Hand-over note, after a visit to a maker of welding and drilling fixtures

They need a vertical hold-down toggle clamp, worked by one hand: handle upright when locked, with a level arm pressing the work down. We should plan for 20,000 a year.

**Mounting.** A 6 mm tongue on the fixture with two cross bolts, 19.1 mm apart. Most are M6; one site uses 1/4 inch. All distances below are from the front bolt. The locked arm's underside must be 40 mm above it, to suit their setting gauges.

**Work**
- Pressure point adjustable from 30 to 100 mm ahead, on work 2 to 14 mm high.
- Holds 1.5 kN at 30 mm and 0.6 kN at 100 mm, and stays shut with the hand off.
- Painted and machined faces must not be marked.
- When open, everything more than 20 mm ahead is clear, so parts lift straight out.

**Room**
- 30 mm wide at most, and never above 220 mm, even while swinging.
- A cable rail, its top 30 mm up, starts 45 mm behind. Nothing may touch it, open or shut.

**Operator**
- No more than 180 N to lock.
- 25 mm of free room round the grip when open, for gloved fingers.
- 400 g at most, because fixtures with ten clamps are turned over by hand.

**Duty.** Cutting oil, 0 to 60 °C, and 300,000 strokes without adjusting the pivots.

**Cost and making.** Factory cost of €5, with tools spread over five years. The maker is a presswork and small-hardware shop. Its presses form strip up to 4 mm thick. Assembly is one bench with two people, who have no time to shim or fit joints.

# The design

**What the arm does to everything else**

I start with the force path, because a long arm on a short base multiplies the load. The brief wants pressure from 30 to 100 mm ahead of the front bolt. I let the spindle travel from 26 to 104 mm, and rate the clamp at 1.7 kN at the inner end and 0.7 kN at the outer, which covers both holding targets.

The arm needs a rear pivot on the base and, ahead of it, a pivot where a link holds it down. Their spacing sets the forces. At 24.5 mm, with the rear pivot 129 mm behind the outer spindle position, the link carries 700 N × 129 / 24.5 = 3.7 kN as the linkage passes centre. The rear pivot takes the difference, 3.0 kN. A spacing of 18 mm would raise the link force to 700 × 122.5 / 18 = 4.8 kN. A spacing of 35 mm would lower it, but would push the back of the base 46 mm behind the front bolt and into the cable rail. At 24.5 mm the base ends 36 mm behind.

The bolts feel the same leverage. About the front bolt, 700 N × 104.5 mm over the 19.1 mm pitch puts 3.8 kN on the rear bolt and 4.5 kN on the front one.

**Locking, and getting out of the way**

Handle, link, arm and base form a four-bar linkage. The handle turns on the base 25 mm above the bolts, and the link hangs from the handle 50.5 mm higher. Locked, the link's lower pivot sits 1 mm behind the line between the two handle pivots, with the link turned 4.5 degrees past centre. The lower edge of the link's web then lands on top of the arm. At the outer rating the handle pulls with 700 × 129 / 25.5 = 3.5 kN, and that 1 mm offset turns the link onto its stop with 3.5 Nm. The work therefore holds the clamp shut.

Going past centre gives back some squeeze: about 0.04 mm at the link pivot, so 0.2 mm at the outer spindle position. An offset of 2 mm would give back four times as much, so I stay at 1 mm.

An arm that opened only to vertical would leave a fully lowered tip 24 mm ahead of the front bolt, in the path of the work. One that opened 115 degrees would bring the spindle's free end within 18 mm of the grip, where gloved fingers need 25. I open it 98 degrees. The foremost thing is then a lowered tip at the inner end of the slot, at 18 mm. An 8 mm stop pin through the base catches both legs of the handle after 58 degrees. Handle and arm both lean back there, so their weight keeps them open, and the link passes nearly 14 mm above the rail.

**An arm with a slot, from strip**

A bar of 15 × 16 mm with a milled slot would be strong enough, but it turns some 12 cm³ of steel per arm into chips, which does not suit a €5 clamp or a presswork shop. A single 6 mm plate is beyond the presses. I bend a hairpin from 3 mm strip, 16 mm deep. The bend itself makes the slot, 9 mm wide for an M8 spindle, with an inside radius of 1.5 thicknesses. The two tails close together and run between the base's cheeks.

The moment at the link pivot is 700 N × 104.5 mm = 73 Nm. The section there, less the 8 mm hole, has a modulus of 253 mm³, so the stress is 290 MPa. At the edge of the bends where the legs close I estimate 430 MPa, still to be tested. That rules out plain S355, so the arm is C45, hardened and tempered.

**Keeping it narrow**

Base and link are channels folded from 2.5 mm strip, with 6.4 mm between their cheeks. That gap takes the 6 mm tongue and also the 6 mm of arm tails, with 0.2 mm of play each side. Two loose base plates would need simpler tools, but nothing would hold their gap until the pins went in. In 3 mm strip the clamp would weigh some 20 g more and miss the 400 g. An opening of 8 × 28 mm in each cheek of the base saves another 8 g. Beside it, the outer rating bends the two cheeks with 84 Nm on a modulus of 1,010 mm³, which gives 83 MPa. The 3 mm of metal under the front bolt's hole takes 4500 / (4 × 2.5 × 3.05) = 148 MPa of shear, and the link's rivet presses on its hole with 1850 / (5 × 2.5) = 148 MPa. Soft DC01 might give way there, so base and link are both S355. The link's web closes off the linkage, and a tongue curls over its top pivot to keep fingers out.

The handle's legs run outside both channels and must pass the heads of the arm's two rivets. Straight legs set far enough out would need pins spanning some 15 mm. I step the legs out only where they pass the heads, and bring them in to an 11.8 mm gap at their own pivots. The width over the steps is 25 mm. Each leg carries 1.85 kN through a 3.6 mm step: 317 MPa of bending plus 44 MPa of pull. Hence hardened 16MnCr5. One symmetrical pressing makes both halves, and only the hole sizes differ. They are spot welded back to back above the pivots. The tang there carries only the hand, so two openings of 8 × 34 mm take 24 g out of it. With 180 N on the grip, the 3 mm ribs beside them see 78 MPa from the tang's bending and 130 MPa from their own.

**Pivots that nobody has to fit**

A pin running directly in soft strip would wear, and shimming is ruled out. Each pivot gets a case-hardened bush, pressed into the inner piece and honed there, and a 23MnB4 rivet with a ground journal, 0.03 mm smaller than the bore. The rivet is fast in both outer plates: a serrated neck is pressed into the near one, and the far one is clamped between a shoulder and a riveted tenon. The shoulder sets the side play, so the riveter cannot squeeze the joint tight. At four rivets and four bushes per clamp, 80,000 of each a year justify cold forming.

**Hand and work**

I estimate 8 to 20 Nm to lock, still to be tested. With the hand 90 mm from the pivot that would be up to 220 N, over the limit. At 130 mm it would be 154 N, but the open grip would come within 14 mm of the spindle's end. At 157 mm that room is nearly 26 mm, and the hand needs up to 127 N. This sets the handle's length. The grip is moulded TPE, pushed warm onto a barbed tang.

The spindle is headed from 23MnB4 and carries a moulded tip of hard CR rubber with a flat 12 mm face. Two bought M8 thin nuts pinch the arm between flanged washers, whose edges limit spreading of the slot. The tip's face can be set from 0.7 to 15 mm above the bolts. More travel would only bring the spindle's end nearer to the open grip. Steel parts are zinc plated against cutting oil, except the bushes, which are blackened.

**Order of assembly**

Bushes and stop pin are pressed in with a gauge between the cheeks, then the bushes are honed and greased. The link is riveted to the arm first, because the handle covers that joint later. The arm's tails go into the base and are riveted. The handle slides over and takes its two rivets, then the grip goes on. The spindle, with its lower nut and washer, comes up through the slot to meet the upper pair.

**Check against the brief**

- Holding 1.5 and 0.6 kN: to be tested. The worked stresses stay under yield: 290 MPa against some 490 in the arm, 361 against some 600 in the handle's legs, and 148 in shear against 205 in S355. Fatigue over 300,000 strokes has still to be worked out for arm, legs and rivets, and the arm's closing bends, the 3 mm of metal under the front bolt's hole and the rivets in bending (estimated at 300 to 420 MPa) need a proof load.
- Staying shut: met by the geometry, 1 mm past centre; vibration is to be tested.
- Pressure point and work height: met, 26 to 104 mm ahead against 30 to 100, with the tip set from 0.7 to 15 mm for work of 2 to 14.
- Mounting: met. The 7.1 mm holes take either bolt.
- 40 mm arm height: right as drawn, but not assured on the fixture. M6 bolts have 1.1 mm of play in the holes, so the base can sit 0.55 mm high or low, or tilt. Holes of 6.6 mm would still take 1/4 inch and leave 0.6 mm; the buyer must say what the setting gauges allow.
- Clear lift-out: met, 18 mm against 20.
- Width: met, 25 mm against 30. Height: met, 213 mm against 220, locked and at the top of the swing.
- Rail: met, open and shut. The base ends 36 mm behind, short of the rail at 45, and the open link stays nearly 14 mm above it.
- Locking force, marking, oil and temperature, and 300,000 strokes: to be tested.
- Mass: 392 g as drawn against 400, but not yet sure. Strip 0.08 mm over its thickness would add some 8 g and use up the margin, so it must be ordered closer to size. Arm and handle keep the 3 mm strip, since they need their section; the thinner base and link and the openings in base and tang make up for it.
- Room round the grip: met. When open, the spindle's free end comes towards the grip. It stays nearly 26 mm away, against 25, at the closest setting, with the tip at its highest and at the inner end of the slot. Link and cable rail are more than 40 mm away.
- Cost: not costed. Folded strip, the shared handle pressing and cold-formed pins serve it, but the €5 must be worked out before release, with tools spread over 100,000 clamps.
- Assembly: no joint is shimmed or fitted. Whether two people keep up with 20,000 a year has to be timed.

Two more trade-offs remain. Worn pivots cannot be renewed, so the clamp is scrapped. The preload must also be set again whenever the work's thickness changes.

design.py (build123d, millimetres) builds the pieces and their assembly, and ends with product, the parts list, where each made piece names the folder of its shop programs. Its other words: bodies: what moves as one, the first standing still; joins: how the copies of a body hold; joints: a tree, each at 0 in the pose drawn; after: joints that move first; holds_by: the pair that keeps a setting, or hand, or load; stops: copies that meet at the end of a range; loops: pins that close a linkage; order: each copy with the way it comes from, and how far; show: about six seconds of the product at work; stands: false if it is held, hung or bolted down; mounted: what a wall, door or bench holds; set: formed after fitting; comes_out: pulls right out; carries: the load of its use; yearly: how many are made in a year; spec: the ratings, loads, sizes and flows of such a product.

FILE: design.py
"""Vertical hold-down toggle clamp with a straight base and a long U-arm, drawn locked."""

from math import asin, atan2, cos, degrees, dist, pi, radians, sin, sqrt, tan

from build123d import *


# Sheet and running gaps
T = 3  # cold-rolled strip, within 0.08
SHEET = 2.5  # thinner strip for base and link, to save mass
PLAY = 0.2  # each side of a moving piece; the rivets' shoulders keep it
GAP = 2 * (T + PLAY)  # inside base and link; the base takes a 6 mm tongue of the fixture
CHEEK = GAP / 2 + SHEET  # their outer faces

# The linkage, as (x, z) from the front mounting hole
P1 = (-1, 25)  # handle on base
P4 = (24.5, 49.5)  # arm in base
STOP = (23, 27.1)  # the arm opens 98 degrees
HANDLE_PITCH = 50.5
PAST_CENTRE = 1  # P3 locks this far behind the line P1-P2: 4.5 degrees
P2 = (P1[0], P1[1] + HANDLE_PITCH)  # link in handle
P3 = (P1[0] + PAST_CENTRE, P4[1])  # link on arm

# Rivets, bushes and stop pin
PIVOT_D, PIVOT_PLAY = 6, 0.03  # a ground journal in a honed bush
TENON_D, SHOULDER_CHAMFER = 5, 0.15  # the rivet's step through the far plate
HEAD_D, HEAD_H, HEAD_R = 8, 1.5, 0.5
BUSH_D, BUSH_CHAMFER = 8, 0.2
KNURL_PROUD, BUSH_PROUD = 0.1, 0.05  # of straight serrations on pins and on the thin bushes, over their holes
STOP_D, STOP_CHAMFER = 8, 0.3
STOP_END_D = STOP_D - KNURL_PROUD  # its plain ends pass the holes freely
STOP_L = 23  # reaches 2 under each leg of the handle

# Base, from the front mounting hole
MOUNT_D, MOUNT_PITCH = 7.1, 19.1  # for M6 or 1/4 inch bolts
FOOT_END, FOOT_R = 8, 7
FOOT_DEPTH = 6.6  # leaves 3 under the holes
NOSE_X, NOSE_Z, WAIST_Z, SHELF_Z, EAR_SLOPE = -11.7, 24, 14.5, 41.8, 35
EAR_R, BASE_FOLD_R = 6.5, 2.4  # the ear ends where the bend begins
BACK_X = P4[0] + EAR_R  # where the fold begins
BACK_Z = (25.5, SHELF_Z)
HAUNCH, HAUNCH_Z = (29.5, 24.3), 16  # metal behind the stop pin
OPENING = (11, 23, 28, 8)  # in each cheek, to save mass: its middle, height and width

# Arm, from P4
ARM_Z, ARM_H, ARM_L = 40, 16, 136  # ARM_Z: its underside over the mounting holes
SLOT_W = 9  # ISO 273 medium for M8; it gives the nose a radius of 1.5 T
JOGGLE_X, JOGGLE_ANGLE = -39, 21  # where the legs have closed
JOGGLE_R = 22  # sweeping bends, as the arm's moment is near its peak here
TAIL_RAMP, RAMP_R = 5, 6  # the tails rise to the pivots' height over this length

# Link, from the handle's line at the height of P3
LINK_W = 14
LINK_FOLD_R = 2
TONGUE_W, TONGUE_RISE, TONGUE_R, TONGUE_ANGLE, TONGUE_TIP = 6, 1.5, 7, 55, 4

# Handle, from P1
HANDLE_W, HANDLE_HEEL = 14, 8.5
HANDLE_BEND_R = 1.5 * T
TANG_TOP = 172
TANG_SLOT_Z, TANG_SLOT_L, TANG_SLOT_W = (101, 141), 34, 8  # openings that save mass, with room for a spot weld below and above
BARB_Z, BARB_H, BARB_L = (144, 154), 0.7, 5  # on both edges of the tang; they bite into the grip
LEG = CHEEK + PLAY  # inner face of a leg at the pivots
BELLY = 9.5  # its inner face where it passes the rivet heads
BELLY_TOP = 42.6  # clears the head of P4 as the handle swings over it
HANDLE_STEPS = [(68.7, LEG, 45), (BELLY_TOP, BELLY, 35), (14, LEG, 30)]  # from z, to this inner face, at this angle
GRIP_Z = 109  # keeps 25 free between the open grip and the spindle's end

# Grip, from the middle of its mouth
GRIP_ROWS = [  # z, front, back, half width, fullness (2 is an ellipse)
    (0, -11.3, 11.2, 5.7, 3.8), (9, -11.5, 12, 6.4, 3.2), (18, -11.8, 13, 7.1, 2.7), (27, -12.3, 14, 7.8, 2.4),
    (36, -13.2, 15, 8.3, 2.2), (45, -15, 15.8, 8.7, 2.2), (52, -17.5, 16.4, 9, 2.2), (59.5, -19.4, 16.7, 9.2, 2.2)]
DOME_X, DOME_H, DOME_FULL = -9, 19.3, 1.8
NOTCH_DEPTH, NOTCH_Z, NOTCH_PITCH = 1.5, 17, 13.5  # NOTCH_Z: the lower edge of the first
NOTCHES = [(3, 10), (-2.3, 9.5), (-7.3, 8), (-10.4, 8)]  # how far back each finger notch reaches, and its height
HEEL_NOTCH_END, HEEL_NOTCH_Z, HEEL_NOTCH_H = -2.5, 8.5, 8
GATE_X = 16.5  # a small flat on the back of the head, where the gate is cut off
DIMPLE_D, DIMPLE_PITCH, DIMPLE_LEAN = 2.4, 7.75, 0.2
DIMPLE_COLUMNS = [(3.3, 34.5, 4), (7, 22.5, 6), (10.5, 18.5, 7), (14, 53.5, 2)]  # lowest x and z, count
WINDOW = [(-13, 65.5, 1.5), (6, 65.5, 2.5), (-2.5, 73.5, 8), (-9.5, 73.5, 4)]
WINDOW_DRAFT, DIMPLE_DEPTH = 1, 2.5  # the window runs right through the head
POCKET_W, POCKET_T, POCKET_CHAMFER, POCKET_DRAFT = 14.4, 5.8, 0.7, 0.5  # at its mouth; it narrows onto the tang

# Spindle set
SPINDLE_X, SPINDLE_D, THREAD_PITCH, SPINDLE_L, SPINDLE_CHAMFER = -65, 8, 1.25, 54, 0.7  # ISO metric M8
TIP_Z, TIP_H, TIP_BELT_Z, TIP_D, TIP_END_D = 9.5, 15.5, 8.5, 17, 12
SPINDLE_HEAD_D, SPINDLE_HEAD_H, SPINDLE_FACE_D, SPINDLE_FACE_R = 13, 6, 11, 2  # a rounded cone that fills the tip
TIP_PAD = 3  # the rubber under the head; 1700 N squeeze it by 0.65
SHUT_OFF = 2.5  # plain shank above the rubber: the tip's mould seals on it, and it ends the lower nut's travel
WASHER_D, WASHER_T, WASHER_HOLE = 22.5, 2, 8.4  # ISO 273 fine hole for M8
FLANGE_Y, FLANGE_R = 7.3, 0.6  # the bends begin just inside the arm's edges; S355MC folds to a quarter of its thickness
NUT_AF, NUT_H = 13, 5  # DIN 936 M8

# Worked out
ARM_TOP = ARM_Z + ARM_H
ARM_EDGES = (ARM_Z - P4[1], ARM_TOP - P4[1])  # from the pivots' height
ARM_HALF_W = SLOT_W / 2 + T
ARM_PITCH, LINK_PITCH = P4[0] - P3[0], P2[1] - P3[1]
NOSE_CENTRE = ARM_HALF_W - ARM_L
SLOT_END = JOGGLE_X - SLOT_W / 2 / tan(radians(JOGGLE_ANGLE))
LINK_FRONT = P1[0] - LINK_W / 2 - P4[0]  # on the arm
HANDLE_SWING = degrees(atan2(STOP[0] - P1[0], STOP[1] - P1[1]) - asin((HANDLE_W + STOP_END_D) / 2 / dist(STOP, P1)))
SPINDLE_Z = TIP_Z + TIP_PAD + SPINDLE_HEAD_H
THREAD_START = TIP_Z + TIP_H + SHUT_OFF - SPINDLE_Z  # from the head
LINK_WEB = GAP / 2 - LINK_FOLD_R  # half of its flat
LINK_BEND = pi / 2 * (LINK_FOLD_R + 0.38 * SHEET)  # a fold's length in the blank
RELIEF_R = (LINK_WEB + LINK_BEND - TONGUE_W / 2) / 2  # of the notch between tongue and cheek
FLANGE_H = WASHER_T + FLANGE_R + WASHER_D / 2 - FLANGE_Y - pi / 2 * (FLANGE_R + 0.38 * WASHER_T)
EAR_CORNER = P4[1] + EAR_R * tan(radians(45 + EAR_SLOPE / 2))
SHELF_END = BACK_X - (EAR_CORNER - SHELF_Z) / tan(radians(EAR_SLOPE))

# Outlines, as corners (x, z, radius)
BASE_OUTLINE = [
    (BACK_X, BACK_Z[1], 0), (BACK_X, EAR_CORNER, EAR_R), (SHELF_END, SHELF_Z, 6), (NOSE_X, SHELF_Z, 2),
    (NOSE_X, NOSE_Z, 3), (-FOOT_END, WAIST_Z, 3), (-FOOT_END, -FOOT_DEPTH, FOOT_R), (MOUNT_PITCH + FOOT_END, -FOOT_DEPTH, FOOT_R),
    (MOUNT_PITCH + FOOT_END, HAUNCH_Z, 6), (*HAUNCH, 1.5), (BACK_X, BACK_Z[0], 0)]
TAIL_OUTLINE = [
    (TAIL_RAMP - ARM_PITCH, ARM_EDGES[0], RAMP_R), (2 * TAIL_RAMP - ARM_PITCH, -ARM_H / 2, RAMP_R), (ARM_H / 2, -ARM_H / 2, ARM_H / 2),
    (ARM_H / 2, ARM_H / 2, ARM_H / 2), (LINK_FRONT + TAIL_RAMP, ARM_H / 2, RAMP_R), (LINK_FRONT, ARM_EDGES[1], RAMP_R)]
SPINDLE_HEAD = [(0, 0, 0), (0, -SPINDLE_HEAD_H, 0), (SPINDLE_FACE_D / 2, -SPINDLE_HEAD_H, SPINDLE_FACE_R), (SPINDLE_HEAD_D / 2, 0, HEAD_R)]


def outline(corners):
    """A face from corners (u, v, radius)."""
    with BuildSketch(mode=Mode.PRIVATE) as sketch:
        with BuildLine():
            FilletPolyline([c[:2] for c in corners], radius=[c[2] for c in corners], close=True)
        make_face()
    return sketch.sketch


def fold(x, way, r, z_from, z_to):
    """The web and two bends that join a pair of cheeks at x."""
    with BuildPart(mode=Mode.PRIVATE) as part:
        with BuildSketch(Plane.XY.offset(z_from)):
            with Locations((x - way * CHEEK, 0)):
                RectangleRounded(2 * (CHEEK + r + SHEET), 2 * CHEEK, r + SHEET)
                RectangleRounded(2 * (CHEEK + r), GAP, r, mode=Mode.SUBTRACT)
            with Locations((x + way * CHEEK, 0)):
                Rectangle(2 * CHEEK, 2 * CHEEK, mode=Mode.INTERSECT)
        extrude(amount=z_to - z_from)
    return part.part


def make_base():
    with BuildPart() as base:
        with BuildSketch(Plane.XZ.offset(GAP / 2)):
            add(outline(BASE_OUTLINE))
            for place, d in (((0, 0), MOUNT_D), ((MOUNT_PITCH, 0), MOUNT_D), (P1, BUSH_D), (P4, TENON_D), (STOP, STOP_D)):
                with Locations(place):
                    Circle(d / 2, mode=Mode.SUBTRACT)
            with Locations(OPENING[:2]):
                SlotOverall(*OPENING[2:], rotation=90, mode=Mode.SUBTRACT)
        extrude(amount=SHEET)
        mirror(about=Plane.XZ)
        add(fold(BACK_X, 1, BASE_FOLD_R, *BACK_Z))
        with Locations((P4[0], -CHEEK, P4[1])):
            Cylinder(PIVOT_D / 2, 2 * SHEET, rotation=(90, 0, 0), mode=Mode.SUBTRACT)  # the near cheek takes the rivet's neck
    return base.part


def make_arm():
    """A hairpin whose tails close on each other."""
    leg = (SLOT_W + T) / 2
    with BuildPart() as arm:
        with BuildSketch():
            with BuildLine():
                FilletPolyline((NOSE_CENTRE, leg), (SLOT_END, leg), (JOGGLE_X, T / 2), (ARM_H, T / 2), radius=JOGGLE_R + T / 2)
                CenterArc((NOSE_CENTRE, 0), leg, 90, 90)
            trace(line_width=T)
            mirror(about=Plane.XZ)
        extrude(amount=ARM_H, both=True)
        with BuildSketch(Plane.XZ):
            add(outline([(-ARM_L - T, ARM_EDGES[0], 0), *TAIL_OUTLINE, (-ARM_L - T, ARM_EDGES[1], 0)]))
            with Locations((0, 0), (-ARM_PITCH, 0)):
                Circle(BUSH_D / 2, mode=Mode.SUBTRACT)
        extrude(amount=2 * ARM_HALF_W, both=True, mode=Mode.INTERSECT)
    return arm.part


def reliefs():
    """The round notches beside the link's tongue, as the folds fan them out."""
    fan = pi / 2 * RELIEF_R / LINK_BEND
    middle = Plane((-LINK_W / 2, -LINK_WEB, LINK_PITCH), x_dir=(cos(fan), -sin(fan), 0), z_dir=(-sin(fan), -cos(fan), 0))
    with BuildPart(mode=Mode.PRIVATE) as part:
        for reach in (LINK_FOLD_R / 2, LINK_FOLD_R + SHEET + 1):
            with BuildSketch(middle.offset(reach)):
                Circle(RELIEF_R)
                scale(by=(reach * tan(fan) / RELIEF_R, 1, 1))
        loft()
        mirror(about=Plane.XZ)
    return part.part


def make_link():
    """The lower edge of the web lands on the arm, and is the stop past centre."""
    web = -LINK_W / 2 - LINK_FOLD_R - SHEET / 2
    with BuildPart() as link:
        with BuildSketch(Plane.XZ.offset(GAP / 2)):
            with Locations((0, LINK_PITCH / 2)):
                SlotCenterToCenter(LINK_PITCH, LINK_W, rotation=90)
            for place, d in (((0, LINK_PITCH), BUSH_D), ((PAST_CENTRE, 0), TENON_D)):
                with Locations(place):
                    Circle(d / 2, mode=Mode.SUBTRACT)
        extrude(amount=SHEET)
        mirror(about=Plane.XZ)
        with Locations((PAST_CENTRE, -CHEEK, 0)):
            Cylinder(PIVOT_D / 2, 2 * SHEET, rotation=(90, 0, 0), mode=Mode.SUBTRACT)  # the near cheek takes the rivet's neck
        add(fold(-LINK_W / 2, -1, LINK_FOLD_R, ARM_EDGES[1], LINK_PITCH))
        add(reliefs(), mode=Mode.SUBTRACT)
        # The tongue curls over P2 and keeps fingers out. The crown that the folds leave in its root is drawn flat
        with BuildSketch(Plane.XZ):
            with BuildLine():
                root = Line((web, LINK_PITCH), (web, LINK_PITCH + TONGUE_RISE))
                curl = JernArc(root @ 1, root % 1, TONGUE_R + SHEET / 2, -TONGUE_ANGLE)
            trace(line_width=SHEET)
        extrude(amount=TONGUE_W / 2, both=True)
        with BuildSketch(Plane.XZ * Pos(curl @ 1) * Rot(0, 0, 90 - TONGUE_ANGLE) * Rot(90, 0, 0)):
            SlotOverall(2 * TONGUE_TIP, TONGUE_W)
            split(bisect_by=Plane.YZ)
        extrude(amount=SHEET / 2, both=True)
    return link.part


def handle_line():
    """Corners (y, z) of the middle of a handle half, from the top down."""
    corners = [(T / 2, TANG_TOP)]
    for z, inner, angle in HANDLE_STEPS:
        y = corners[-1][0]
        corners += [(y, z), (inner + T / 2, z - abs(inner + T / 2 - y) / tan(radians(angle)))]
    return corners + [(LEG + T / 2, -HANDLE_HEEL)]


def barb(z, half_width):
    """Corners of a barb on the rear edge, from the top down: a ramp, then a square shoulder."""
    return [(half_width, z + BARB_L), (half_width + BARB_H, z + BARB_H), (half_width + BARB_H, z), (half_width, z)]


def handle_half(hole):
    with BuildPart() as half:
        with BuildSketch(Plane.YZ):
            with BuildLine():
                FilletPolyline(handle_line(), radius=HANDLE_BEND_R + T / 2)
            trace(line_width=T)
        extrude(amount=HANDLE_W, both=True)
        with BuildSketch(Plane.XZ):
            for z in BARB_Z:
                Polygon(*reversed(barb(z, HANDLE_W / 2)), align=None)
            mirror(about=Plane.YZ)
            with Locations((0, (TANG_TOP - HANDLE_HEEL) / 2)):
                SlotOverall(TANG_TOP + HANDLE_HEEL, HANDLE_W, rotation=90)
            with Locations((0, 0), (0, HANDLE_PITCH)):
                Circle(hole / 2, mode=Mode.SUBTRACT)
            with Locations(*[(0, z) for z in TANG_SLOT_Z]):
                SlotOverall(TANG_SLOT_L, TANG_SLOT_W, rotation=90, mode=Mode.SUBTRACT)
        extrude(amount=BELLY + 2 * T, both=True, mode=Mode.INTERSECT)
    return half.part


def make_handle_half():
    return handle_half(PIVOT_D)


def make_far_handle_half():
    return handle_half(TENON_D)  # the same pressing, with smaller holes for the rivets' tenons


def rivet(gap, plate):
    """As set. The serrated neck is pressed into the near plate, and the far plate is clamped between shoulder and spread tenon:
    the rivet is fast in both, holds them apart by the gap, and only its journal turns in the bush."""
    with BuildPart() as part:
        Cylinder((PIVOT_D - PIVOT_PLAY) / 2, gap)
        chamfer(part.edges().sort_by(Axis.Z)[0], SHOULDER_CHAMFER)
        with Locations((0, 0, (gap + plate) / 2)):
            Cylinder((PIVOT_D + KNURL_PROUD) / 2, plate)  # drawn plain at the crests
        with Locations((0, 0, -(gap + plate) / 2)):
            Cylinder(TENON_D / 2, plate)  # swollen to fill its hole
        with Locations([(0, 0, way * (gap / 2 + plate + HEAD_H / 2)) for way in (1, -1)]):
            Cylinder(HEAD_D / 2, HEAD_H)  # the far one is spread from the tenon
        rims = part.edges().filter_by(GeomType.CIRCLE).group_by(Axis.Z)
        fillet(rims[0] + rims[-1], HEAD_R)
    return part.part


def make_long_rivet():
    return rivet(2 * LEG, T)


def make_short_rivet():
    return rivet(GAP, SHEET)


def bush(length):
    """As pressed in and honed."""
    with BuildPart() as part:
        Cylinder((BUSH_D + BUSH_PROUD) / 2, length)  # serrated, and drawn plain at the crests
        Hole(PIVOT_D / 2)
        chamfer(part.edges().filter_by(GeomType.CIRCLE), BUSH_CHAMFER)
    return part.part


def make_long_bush():
    return bush(2 * CHEEK)


def make_short_bush():
    return bush(2 * T)  # through both tails of the arm


def make_stop_pin():
    with BuildPart() as pin:
        Cylinder(STOP_END_D / 2, STOP_L)  # it stops the far leg too
        chamfer(pin.edges().filter_by(GeomType.CIRCLE), STOP_CHAMFER)
        Cylinder((STOP_D + KNURL_PROUD) / 2, 2 * CHEEK)  # serrated in the base, and drawn plain at the crests
    return pin.part


def grip_skin(rows, inset=0):
    """The near half of a smooth body through the rows."""
    sections, steps = [], 16
    for z, front, back, half, full in rows:
        middle, long, wide = (front + back) / 2, (back - front) / 2 - inset, half - inset
        points = []
        for k in range(steps + 1):
            c, s = cos(k * pi / steps), abs(sin(k * pi / steps))
            reach = (abs(c) ** full + s**full) ** (-1 / full)
            points.append(Vector(middle + long * c * reach, -wide * s * reach, z))
        ways = [Vector(0, way * wide * pi / steps, 0) for way in (-1, 1)]
        curve = Edge.make_spline(points, ways, parameters=list(range(steps + 1)), scale=False)
        sections.append(Wire([curve, Edge.make_line(points[-1], points[0])]))
    return Solid.make_loft(sections)


def grip_half():
    top, front, back, wide, full = GRIP_ROWS[-1]
    arc = [(sin(radians(a)) ** (2 / DOME_FULL), cos(radians(a)) ** (2 / DOME_FULL)) for a in (18, 34, 48, 60, 70, 78, 85)]
    dome = [(top + DOME_H * s, DOME_X + (front - DOME_X) * c, DOME_X + (back - DOME_X) * c, wide * c, full) for s, c in arc]
    skin = grip_skin(GRIP_ROWS + dome)
    with BuildPart() as notches:
        with BuildSketch(Plane.XZ):
            for k, (end, height) in enumerate(NOTCHES):
                z = NOTCH_Z + k * NOTCH_PITCH + height / 2
                start = min(GRIP_ROWS, key=lambda row: abs(row[0] - z))[1]
                with Locations((start, z)):
                    Ellipse(end - start, height / 2)
            with Locations((GRIP_ROWS[1][2], HEEL_NOTCH_Z)):
                Ellipse(GRIP_ROWS[1][2] - HEEL_NOTCH_END, HEEL_NOTCH_H / 2)
        extrude(amount=2 * wide, both=True)
        add(grip_skin(GRIP_ROWS + dome[:4], NOTCH_DEPTH), mode=Mode.SUBTRACT)
    with BuildPart() as half:
        add(skin)
        add(notches.part, mode=Mode.SUBTRACT)
        split(bisect_by=Plane.YZ.offset(GATE_X), keep=Keep.BOTTOM)
        with BuildSketch(Plane.XZ):
            add(outline(WINDOW))
        extrude(amount=wide, taper=-WINDOW_DRAFT, mode=Mode.SUBTRACT)
        rays = [Axis((x + k * DIMPLE_LEAN, -2 * wide, z + k * DIMPLE_PITCH), (0, 1, 0)) for x, z, count in DIMPLE_COLUMNS for k in range(count)]
        with Locations([skin.find_intersection_points(ray)[0][0] for ray in rays]):
            Cylinder(DIMPLE_D / 2, 2 * DIMPLE_DEPTH, rotation=(90, 0, 0), mode=Mode.SUBTRACT)
    return half.part


def grip_pocket():
    """Plain and drafted, with a chamfered mouth; its floor meets the top of the tang."""
    with BuildPart() as pocket:
        with BuildSketch():
            Rectangle(POCKET_W, POCKET_T)
        extrude(amount=TANG_TOP - GRIP_Z, taper=POCKET_DRAFT)
        with BuildSketch():
            Rectangle(POCKET_W + 2 * POCKET_CHAMFER, POCKET_T + 2 * POCKET_CHAMFER)
        extrude(amount=2 * POCKET_CHAMFER, taper=45)
    return pocket.part


def make_grip():
    half, pocket = grip_half(), grip_pocket()
    with BuildPart() as grip:
        add(half)
        mirror(about=Plane.XZ)
        add(pocket, mode=Mode.SUBTRACT)
    return grip.part


def make_spindle():
    with BuildPart() as spindle:
        Cylinder(SPINDLE_D / 2, SPINDLE_L, align=(Align.CENTER, Align.CENTER, Align.MIN))
        chamfer(spindle.edges().sort_by(Axis.Z)[-1], SPINDLE_CHAMFER)
        with BuildSketch(Plane.XZ):
            add(outline(SPINDLE_HEAD))
        revolve()
    return spindle.part


def tip_cones():
    with BuildPart() as cones:
        with BuildSketch(Plane.XZ):
            Polygon((0, 0), (TIP_END_D / 2, 0), (TIP_D / 2, TIP_BELT_Z), (TIP_END_D / 2, TIP_H), (0, TIP_H), align=None)
        revolve()
    return cones.part


def make_tip():
    cones, spindle = tip_cones(), make_spindle()
    with BuildPart() as tip:
        add(cones)
        with Locations((0, 0, SPINDLE_Z - TIP_Z)):
            add(spindle, mode=Mode.SUBTRACT)
    return tip.part


def flange_channel(floor, radius):
    """A section across the arm, with its corners about the axes of the washer's bends."""
    with BuildSketch(Plane.YZ, mode=Mode.PRIVATE) as sketch:
        with Locations((0, floor + FLANGE_H)):
            RectangleRounded(2 * (FLANGE_Y + radius), 2 * FLANGE_H, radius)
    return sketch.sketch


def make_flanged_washer():
    """A round blank, its flanges up as under the arm: they keep the slot from spreading."""
    outside, inside = flange_channel(0, FLANGE_R + WASHER_T), flange_channel(WASHER_T, FLANGE_R)
    with BuildPart() as washer:
        with BuildSketch():
            Circle(WASHER_D / 2)
            Circle(WASHER_HOLE / 2, mode=Mode.SUBTRACT)
        extrude(amount=FLANGE_H)
        with BuildSketch(Plane.XZ):
            Rectangle(2 * WASHER_D, 2 * WASHER_T)
            with Locations((0, FLANGE_H - WASHER_D / 2)):
                Circle(WASHER_D / 2)
        extrude(amount=WASHER_D, both=True, mode=Mode.INTERSECT)
        extrude(outside, WASHER_D, both=True, mode=Mode.INTERSECT)
        extrude(inside, WASHER_D, both=True, mode=Mode.SUBTRACT)
    return washer.part


def make_nut():
    corner = NUT_AF / 2 / cos(radians(30))
    bevel = (corner - NUT_AF / 2) * tan(radians(30))
    with BuildPart() as nut:
        with BuildSketch(Plane.XZ):
            Polygon((SPINDLE_D / 2, 0), (NUT_AF / 2, 0), (corner, bevel), (corner, NUT_H - bevel), (NUT_AF / 2, NUT_H), (SPINDLE_D / 2, NUT_H), align=None)
        revolve()
        with BuildSketch():
            RegularPolygon(corner, 6)
        extrude(amount=NUT_H, mode=Mode.INTERSECT)
    return nut.part


def at(x, z):
    """A place on the middle plane, from the front mounting hole."""
    return (x, 0, z + FOOT_DEPTH)


if __name__ == "__main__":
    washer, nut = make_flanged_washer(), make_nut()
    long_rivet, short_rivet, long_bush, short_bush = make_long_rivet(), make_short_rivet(), make_long_bush(), make_short_bush()
    across = (90, 0, 0)
    assembly = Compound(children=[
        Location(at(0, 0)) * make_base(),  # Base-1
        Location(at(*P4)) * make_arm(),  # Arm-1
        Location(at(P1[0], P3[1])) * make_link(),  # Link-1
        Location(at(*P1), (0, 0, 180)) * make_handle_half(),  # Handle half-1
        Location(at(*P1)) * make_far_handle_half(),  # Far handle half-1
        Location(at(P1[0], P1[1] + GRIP_Z)) * make_grip(),  # Grip-1
        *[Location(at(*pivot), across) * long_rivet for pivot in (P1, P2)],  # Long rivet
        *[Location(at(*pivot), across) * short_rivet for pivot in (P3, P4)],  # Short rivet
        *[Location(at(*pivot), across) * long_bush for pivot in (P1, P2)],  # Long bush
        *[Location(at(*pivot), across) * short_bush for pivot in (P3, P4)],  # Short bush
        Location(at(*STOP), across) * make_stop_pin(),  # Stop pin-1
        Location(at(SPINDLE_X, SPINDLE_Z)) * make_spindle(),  # Spindle-1
        Location(at(SPINDLE_X, TIP_Z)) * make_tip(),  # Tip-1
        Location(at(SPINDLE_X, ARM_Z - WASHER_T)) * washer,  # Flanged washer-1
        Location(at(SPINDLE_X, ARM_TOP + WASHER_T), (180, 0, 0)) * washer,  # Flanged washer-2
        Location(at(SPINDLE_X, ARM_Z - WASHER_T - NUT_H), (0, 0, 45)) * nut,  # Nut-1
        Location(at(SPINDLE_X, ARM_TOP + WASHER_T), (0, 0, 25)) * nut,  # Nut-2
    ])

ACROSS, UP, DOWN, NEAR = [0, 1, 0], [0, 0, 1], [0, 0, -1], [0, -1, 0]
# The spindle slides from the nose of the slot to where the legs close; there the upper washer is still 2.6 clear of the link.
JOGGLE_IN = sqrt((JOGGLE_R - SPINDLE_D / 2) ** 2 - (JOGGLE_R - SLOT_W / 2) ** 2)
SLOT_X = [P4[0] + NOSE_CENTRE - (SLOT_W - SPINDLE_D) / 2, P4[0] + SLOT_END - (JOGGLE_R + T / 2) * tan(radians(JOGGLE_ANGLE / 2)) + JOGGLE_IN]
REACH = [x - SPINDLE_X for x in SLOT_X]
# In degrees of the thread: the lock nut runs off, or up flush with the end; the tip rises until the lower nut is at the thread's start.
PER_MM = 360 / THREAD_PITCH
NUT_OFF = (SPINDLE_Z + SPINDLE_L - ARM_TOP - WASHER_T) * PER_MM
NUT_FLUSH = NUT_OFF - (NUT_H + SPINDLE_CHAMFER) * PER_MM
TIP_RISE = (ARM_Z - WASHER_T - NUT_H - SPINDLE_Z - THREAD_START) * PER_MM

product = {
    "name": "Vertical hold-down toggle clamp",
    "yearly": 20000,
    "pieces": {
        "Base": {"folder": "base", "material": "structural steel S355", "finish": "zinc steel"},  # the cold-forming grade, S355MC
        "Arm": {"folder": "arm", "material": "steel C45", "finish": "zinc steel"},
        "Link": {"folder": "link", "material": "structural steel S355", "finish": "zinc steel"},  # S355MC, as the base
        "Handle half": {"folder": "handle_half", "material": "case-hardening steel 16MnCr5", "finish": "zinc steel"},
        "Far handle half": {"folder": "far_handle_half", "material": "case-hardening steel 16MnCr5", "finish": "zinc steel"},
        "Grip": {"folder": "grip", "material": "TPE", "finish": "#b04446 plastic"},
        "Long rivet": {"folder": "long_rivet", "material": "bolt steel 23MnB4", "finish": "zinc steel", "set": True},
        "Short rivet": {"folder": "short_rivet", "material": "bolt steel 23MnB4", "finish": "zinc steel", "set": True},
        "Long bush": {"folder": "long_bush", "material": "case-hardening steel 16MnCr5", "finish": "blackened steel"},
        "Short bush": {"folder": "short_bush", "material": "case-hardening steel 16MnCr5", "finish": "blackened steel"},
        "Stop pin": {"folder": "stop_pin", "material": "bolt steel 23MnB4", "finish": "zinc steel"},
        "Spindle": {"folder": "spindle", "material": "bolt steel 23MnB4", "finish": "zinc steel",
                    "threads": [{"male": True, "d": SPINDLE_D, "pitch": THREAD_PITCH, "from": [0, 0, SPINDLE_L], "to": [0, 0, THREAD_START]}]},
        "Tip": {"folder": "tip", "material": "rubber CR", "finish": "black rubber"},  # a hard compound, 90 Shore A
        "Flanged washer": {"folder": "flanged_washer", "material": "structural steel S355", "finish": "zinc steel"},  # S355MC
        "Nut": {"bought": "DIN 936 M8 thin nut", "finish": "zinc steel", "material": "steel", "grams": 4,
                "threads": [{"male": False, "d": SPINDLE_D, "pitch": THREAD_PITCH, "from": [0, 0, 0], "to": [0, 0, NUT_H]}]},
    },
    "bodies": {
        "base": ["Base-1", "Stop pin-1", "Long bush-1", "Short rivet-2"],
        "handle": ["Handle half-1", "Far handle half-1", "Grip-1", "Long rivet-1", "Long rivet-2"],
        "link": ["Link-1", "Long bush-2", "Short rivet-1"],
        "arm": ["Arm-1", "Short bush-1", "Short bush-2"],
        "washers": ["Flanged washer-1", "Flanged washer-2"],
        "lower nut": ["Nut-1"],
        "spindle": ["Spindle-1", "Tip-1"],
        "lock nut": ["Nut-2"],
    },
    "joins": [
        ["Handle half-1", "Far handle half-1", "weld"],  # spot welds on the tang, below and above its openings
        *[["Grip-1", half, "snap"] for half in ("Handle half-1", "Far handle half-1")],  # pushed on warm, and caught by the barbs
        *[[f"Long rivet-{r}", "Handle half-1", "press"] for r in (1, 2)],
        *[[f"Long rivet-{r}", "Far handle half-1", "stake"] for r in (1, 2)],
        ["Short rivet-1", "Link-1", "press"],
        ["Short rivet-2", "Base-1", "press"],
        ["Short rivet-1", "Link-1", "stake"],
        ["Short rivet-2", "Base-1", "stake"],
        ["Long bush-1", "Base-1", "press"],
        ["Long bush-2", "Link-1", "press"],
        ["Short bush-1", "Arm-1", "press"],
        ["Short bush-2", "Arm-1", "press"],
        ["Stop pin-1", "Base-1", "press"],
        ["Tip-1", "Spindle-1", "overmould"],
    ],
    "joints": [
        {"name": "handle", "type": "hinge", "on": "base", "moves": "handle", "at": at(*P1), "axis": ACROSS, "range": [0, HANDLE_SWING]},
        {"name": "link", "type": "hinge", "on": "handle", "moves": "link", "at": at(*P2), "axis": ACROSS},
        {"name": "arm", "type": "hinge", "on": "base", "moves": "arm", "at": at(*P4), "axis": ACROSS},
        {"name": "reach", "type": "slide", "on": "arm", "moves": "washers", "at": at(SPINDLE_X, ARM_Z), "axis": [1, 0, 0],
         "range": REACH, "after": {"lock nut": 180}, "holds_by": ["Flanged washer-2", "Arm-1"]},
        # The lower nut runs on the spindle's thread, and the work or the lock nut keeps it against its washer
        {"name": "lower nut", "type": "hinge", "on": "washers", "moves": "lower nut", "at": at(SPINDLE_X, ARM_Z - WASHER_T), "axis": UP,
         "after": {"lock nut": 180}, "holds_by": ["Nut-1", "Flanged washer-1"]},
        {"name": "height", "type": "screw", "on": "lower nut", "moves": "spindle", "at": at(SPINDLE_X, ARM_Z), "axis": UP, "pitch": THREAD_PITCH,
         "range": [-NUT_FLUSH, TIP_RISE], "after": {"lock nut": NUT_FLUSH}, "holds_by": ["Nut-2", "Flanged washer-2"]},
        {"name": "lock nut", "type": "screw", "on": "spindle", "moves": "lock nut", "at": at(SPINDLE_X, ARM_TOP), "axis": UP, "pitch": THREAD_PITCH,
         "range": [0, NUT_OFF + 360], "comes_out": True},
    ],
    "loops": [{"between": ["link", "arm"], "at": at(*P3), "axis": ACROSS}],
    "stops": [
        {"joint": "handle", "at": 0, "between": ["Link-1", "Arm-1"]},
        {"joint": "handle", "at": HANDLE_SWING, "between": ["Handle half-1", "Stop pin-1"]},
        *[{"joint": "reach", "at": end, "between": ["Spindle-1", "Arm-1"]} for end in REACH],
    ],
    # Bushes and stop pin are pressed in with a gauge between the cheeks, which keeps the gap.
    # Each bush is then honed to size in its piece, and greased before its rivet goes in.
    "order": [
        {"group": "handle", "steps": [{"put": ["Far handle half-1"]}, {"put": ["Handle half-1"], "from": NEAR, "travel": 20}]},
        {"group": "link", "steps": [{"put": ["Link-1"]}, {"put": ["Long bush-2"], "from": NEAR, "travel": 20}]},
        {"group": "arm", "steps": [
            {"put": ["Arm-1"]},
            {"put": ["Short bush-1", "Short bush-2"], "from": NEAR, "travel": 20},
            {"put": ["@link"], "from": UP, "travel": 30},
            {"put": ["Short rivet-1"], "from": NEAR, "travel": 25}]},
        {"group": "spindle", "steps": [
            {"put": ["Spindle-1"]},
            {"put": ["Tip-1"], "from": DOWN, "travel": 20},  # moulded round the head
            {"put": ["Nut-1"], "from": UP, "travel": 50},
            {"put": ["Flanged washer-1"], "from": UP, "travel": 50}]},
        {"put": ["Base-1"]},
        {"put": ["Stop pin-1", "Long bush-1"], "from": NEAR, "travel": 25},
        {"put": ["@arm"], "from": UP, "travel": 30},
        {"put": ["Short rivet-2"], "from": NEAR, "travel": 25},
        {"put": ["@handle"], "from": [-1, 0, 0], "travel": 130},
        {"put": ["Long rivet-1", "Long rivet-2"], "from": NEAR, "travel": 30},
        {"put": ["Grip-1"], "from": UP, "travel": 70},
        {"put": ["@spindle"], "from": DOWN, "travel": 45},
        {"put": ["Flanged washer-2"], "from": UP, "travel": 25},
        {"put": ["Nut-2"], "from": UP, "travel": 25},
    ],
    "show": [
        {"move": {"handle": HANDLE_SWING}, "seconds": 1.3},
        {"move": {"handle": 0}, "seconds": 1.3},
        {"move": {"lock nut": 180}, "seconds": 0.3},
        {"move": {"reach": -30}, "seconds": 0.7},
        {"move": {"lock nut": 0}, "seconds": 0.3},
        {"move": {"handle": HANDLE_SWING}, "seconds": 1.1},
        {"move": {"handle": 0}, "seconds": 1.1},
    ],
    # The spindle is set half a turn to one turn past first touch; the first third of a turn takes up the pivots' play.
    # Holding capacity: 1700 N at the inner end of the slot, 700 N at the outer, and so 1000 N as drawn.
    "carries": [{"on": ["Tip-1"], "newtons": 1000, "way": UP}],
    "spec": {
        "size": [147, 25, 219],
        "grams": 392,
        "mates": [["Base-1", "holes 19.1"], ["Spindle-1", "M8"]],
        "work": [{"drive": "handle", "by": "hand", "out": "arm", "travel": 98}],
        # These reach the arm through tip, spindle, lower nut and lower washer, slid to the ends of the slot
        "loads": [{"on": "Arm-1", "newtons": newtons, "way": UP, "at": at(x, ARM_Z)} for x, newtons in zip(SLOT_X, (700, 1700))],
    },
    "stands": False,
    "mounted": ["Base-1"],
}
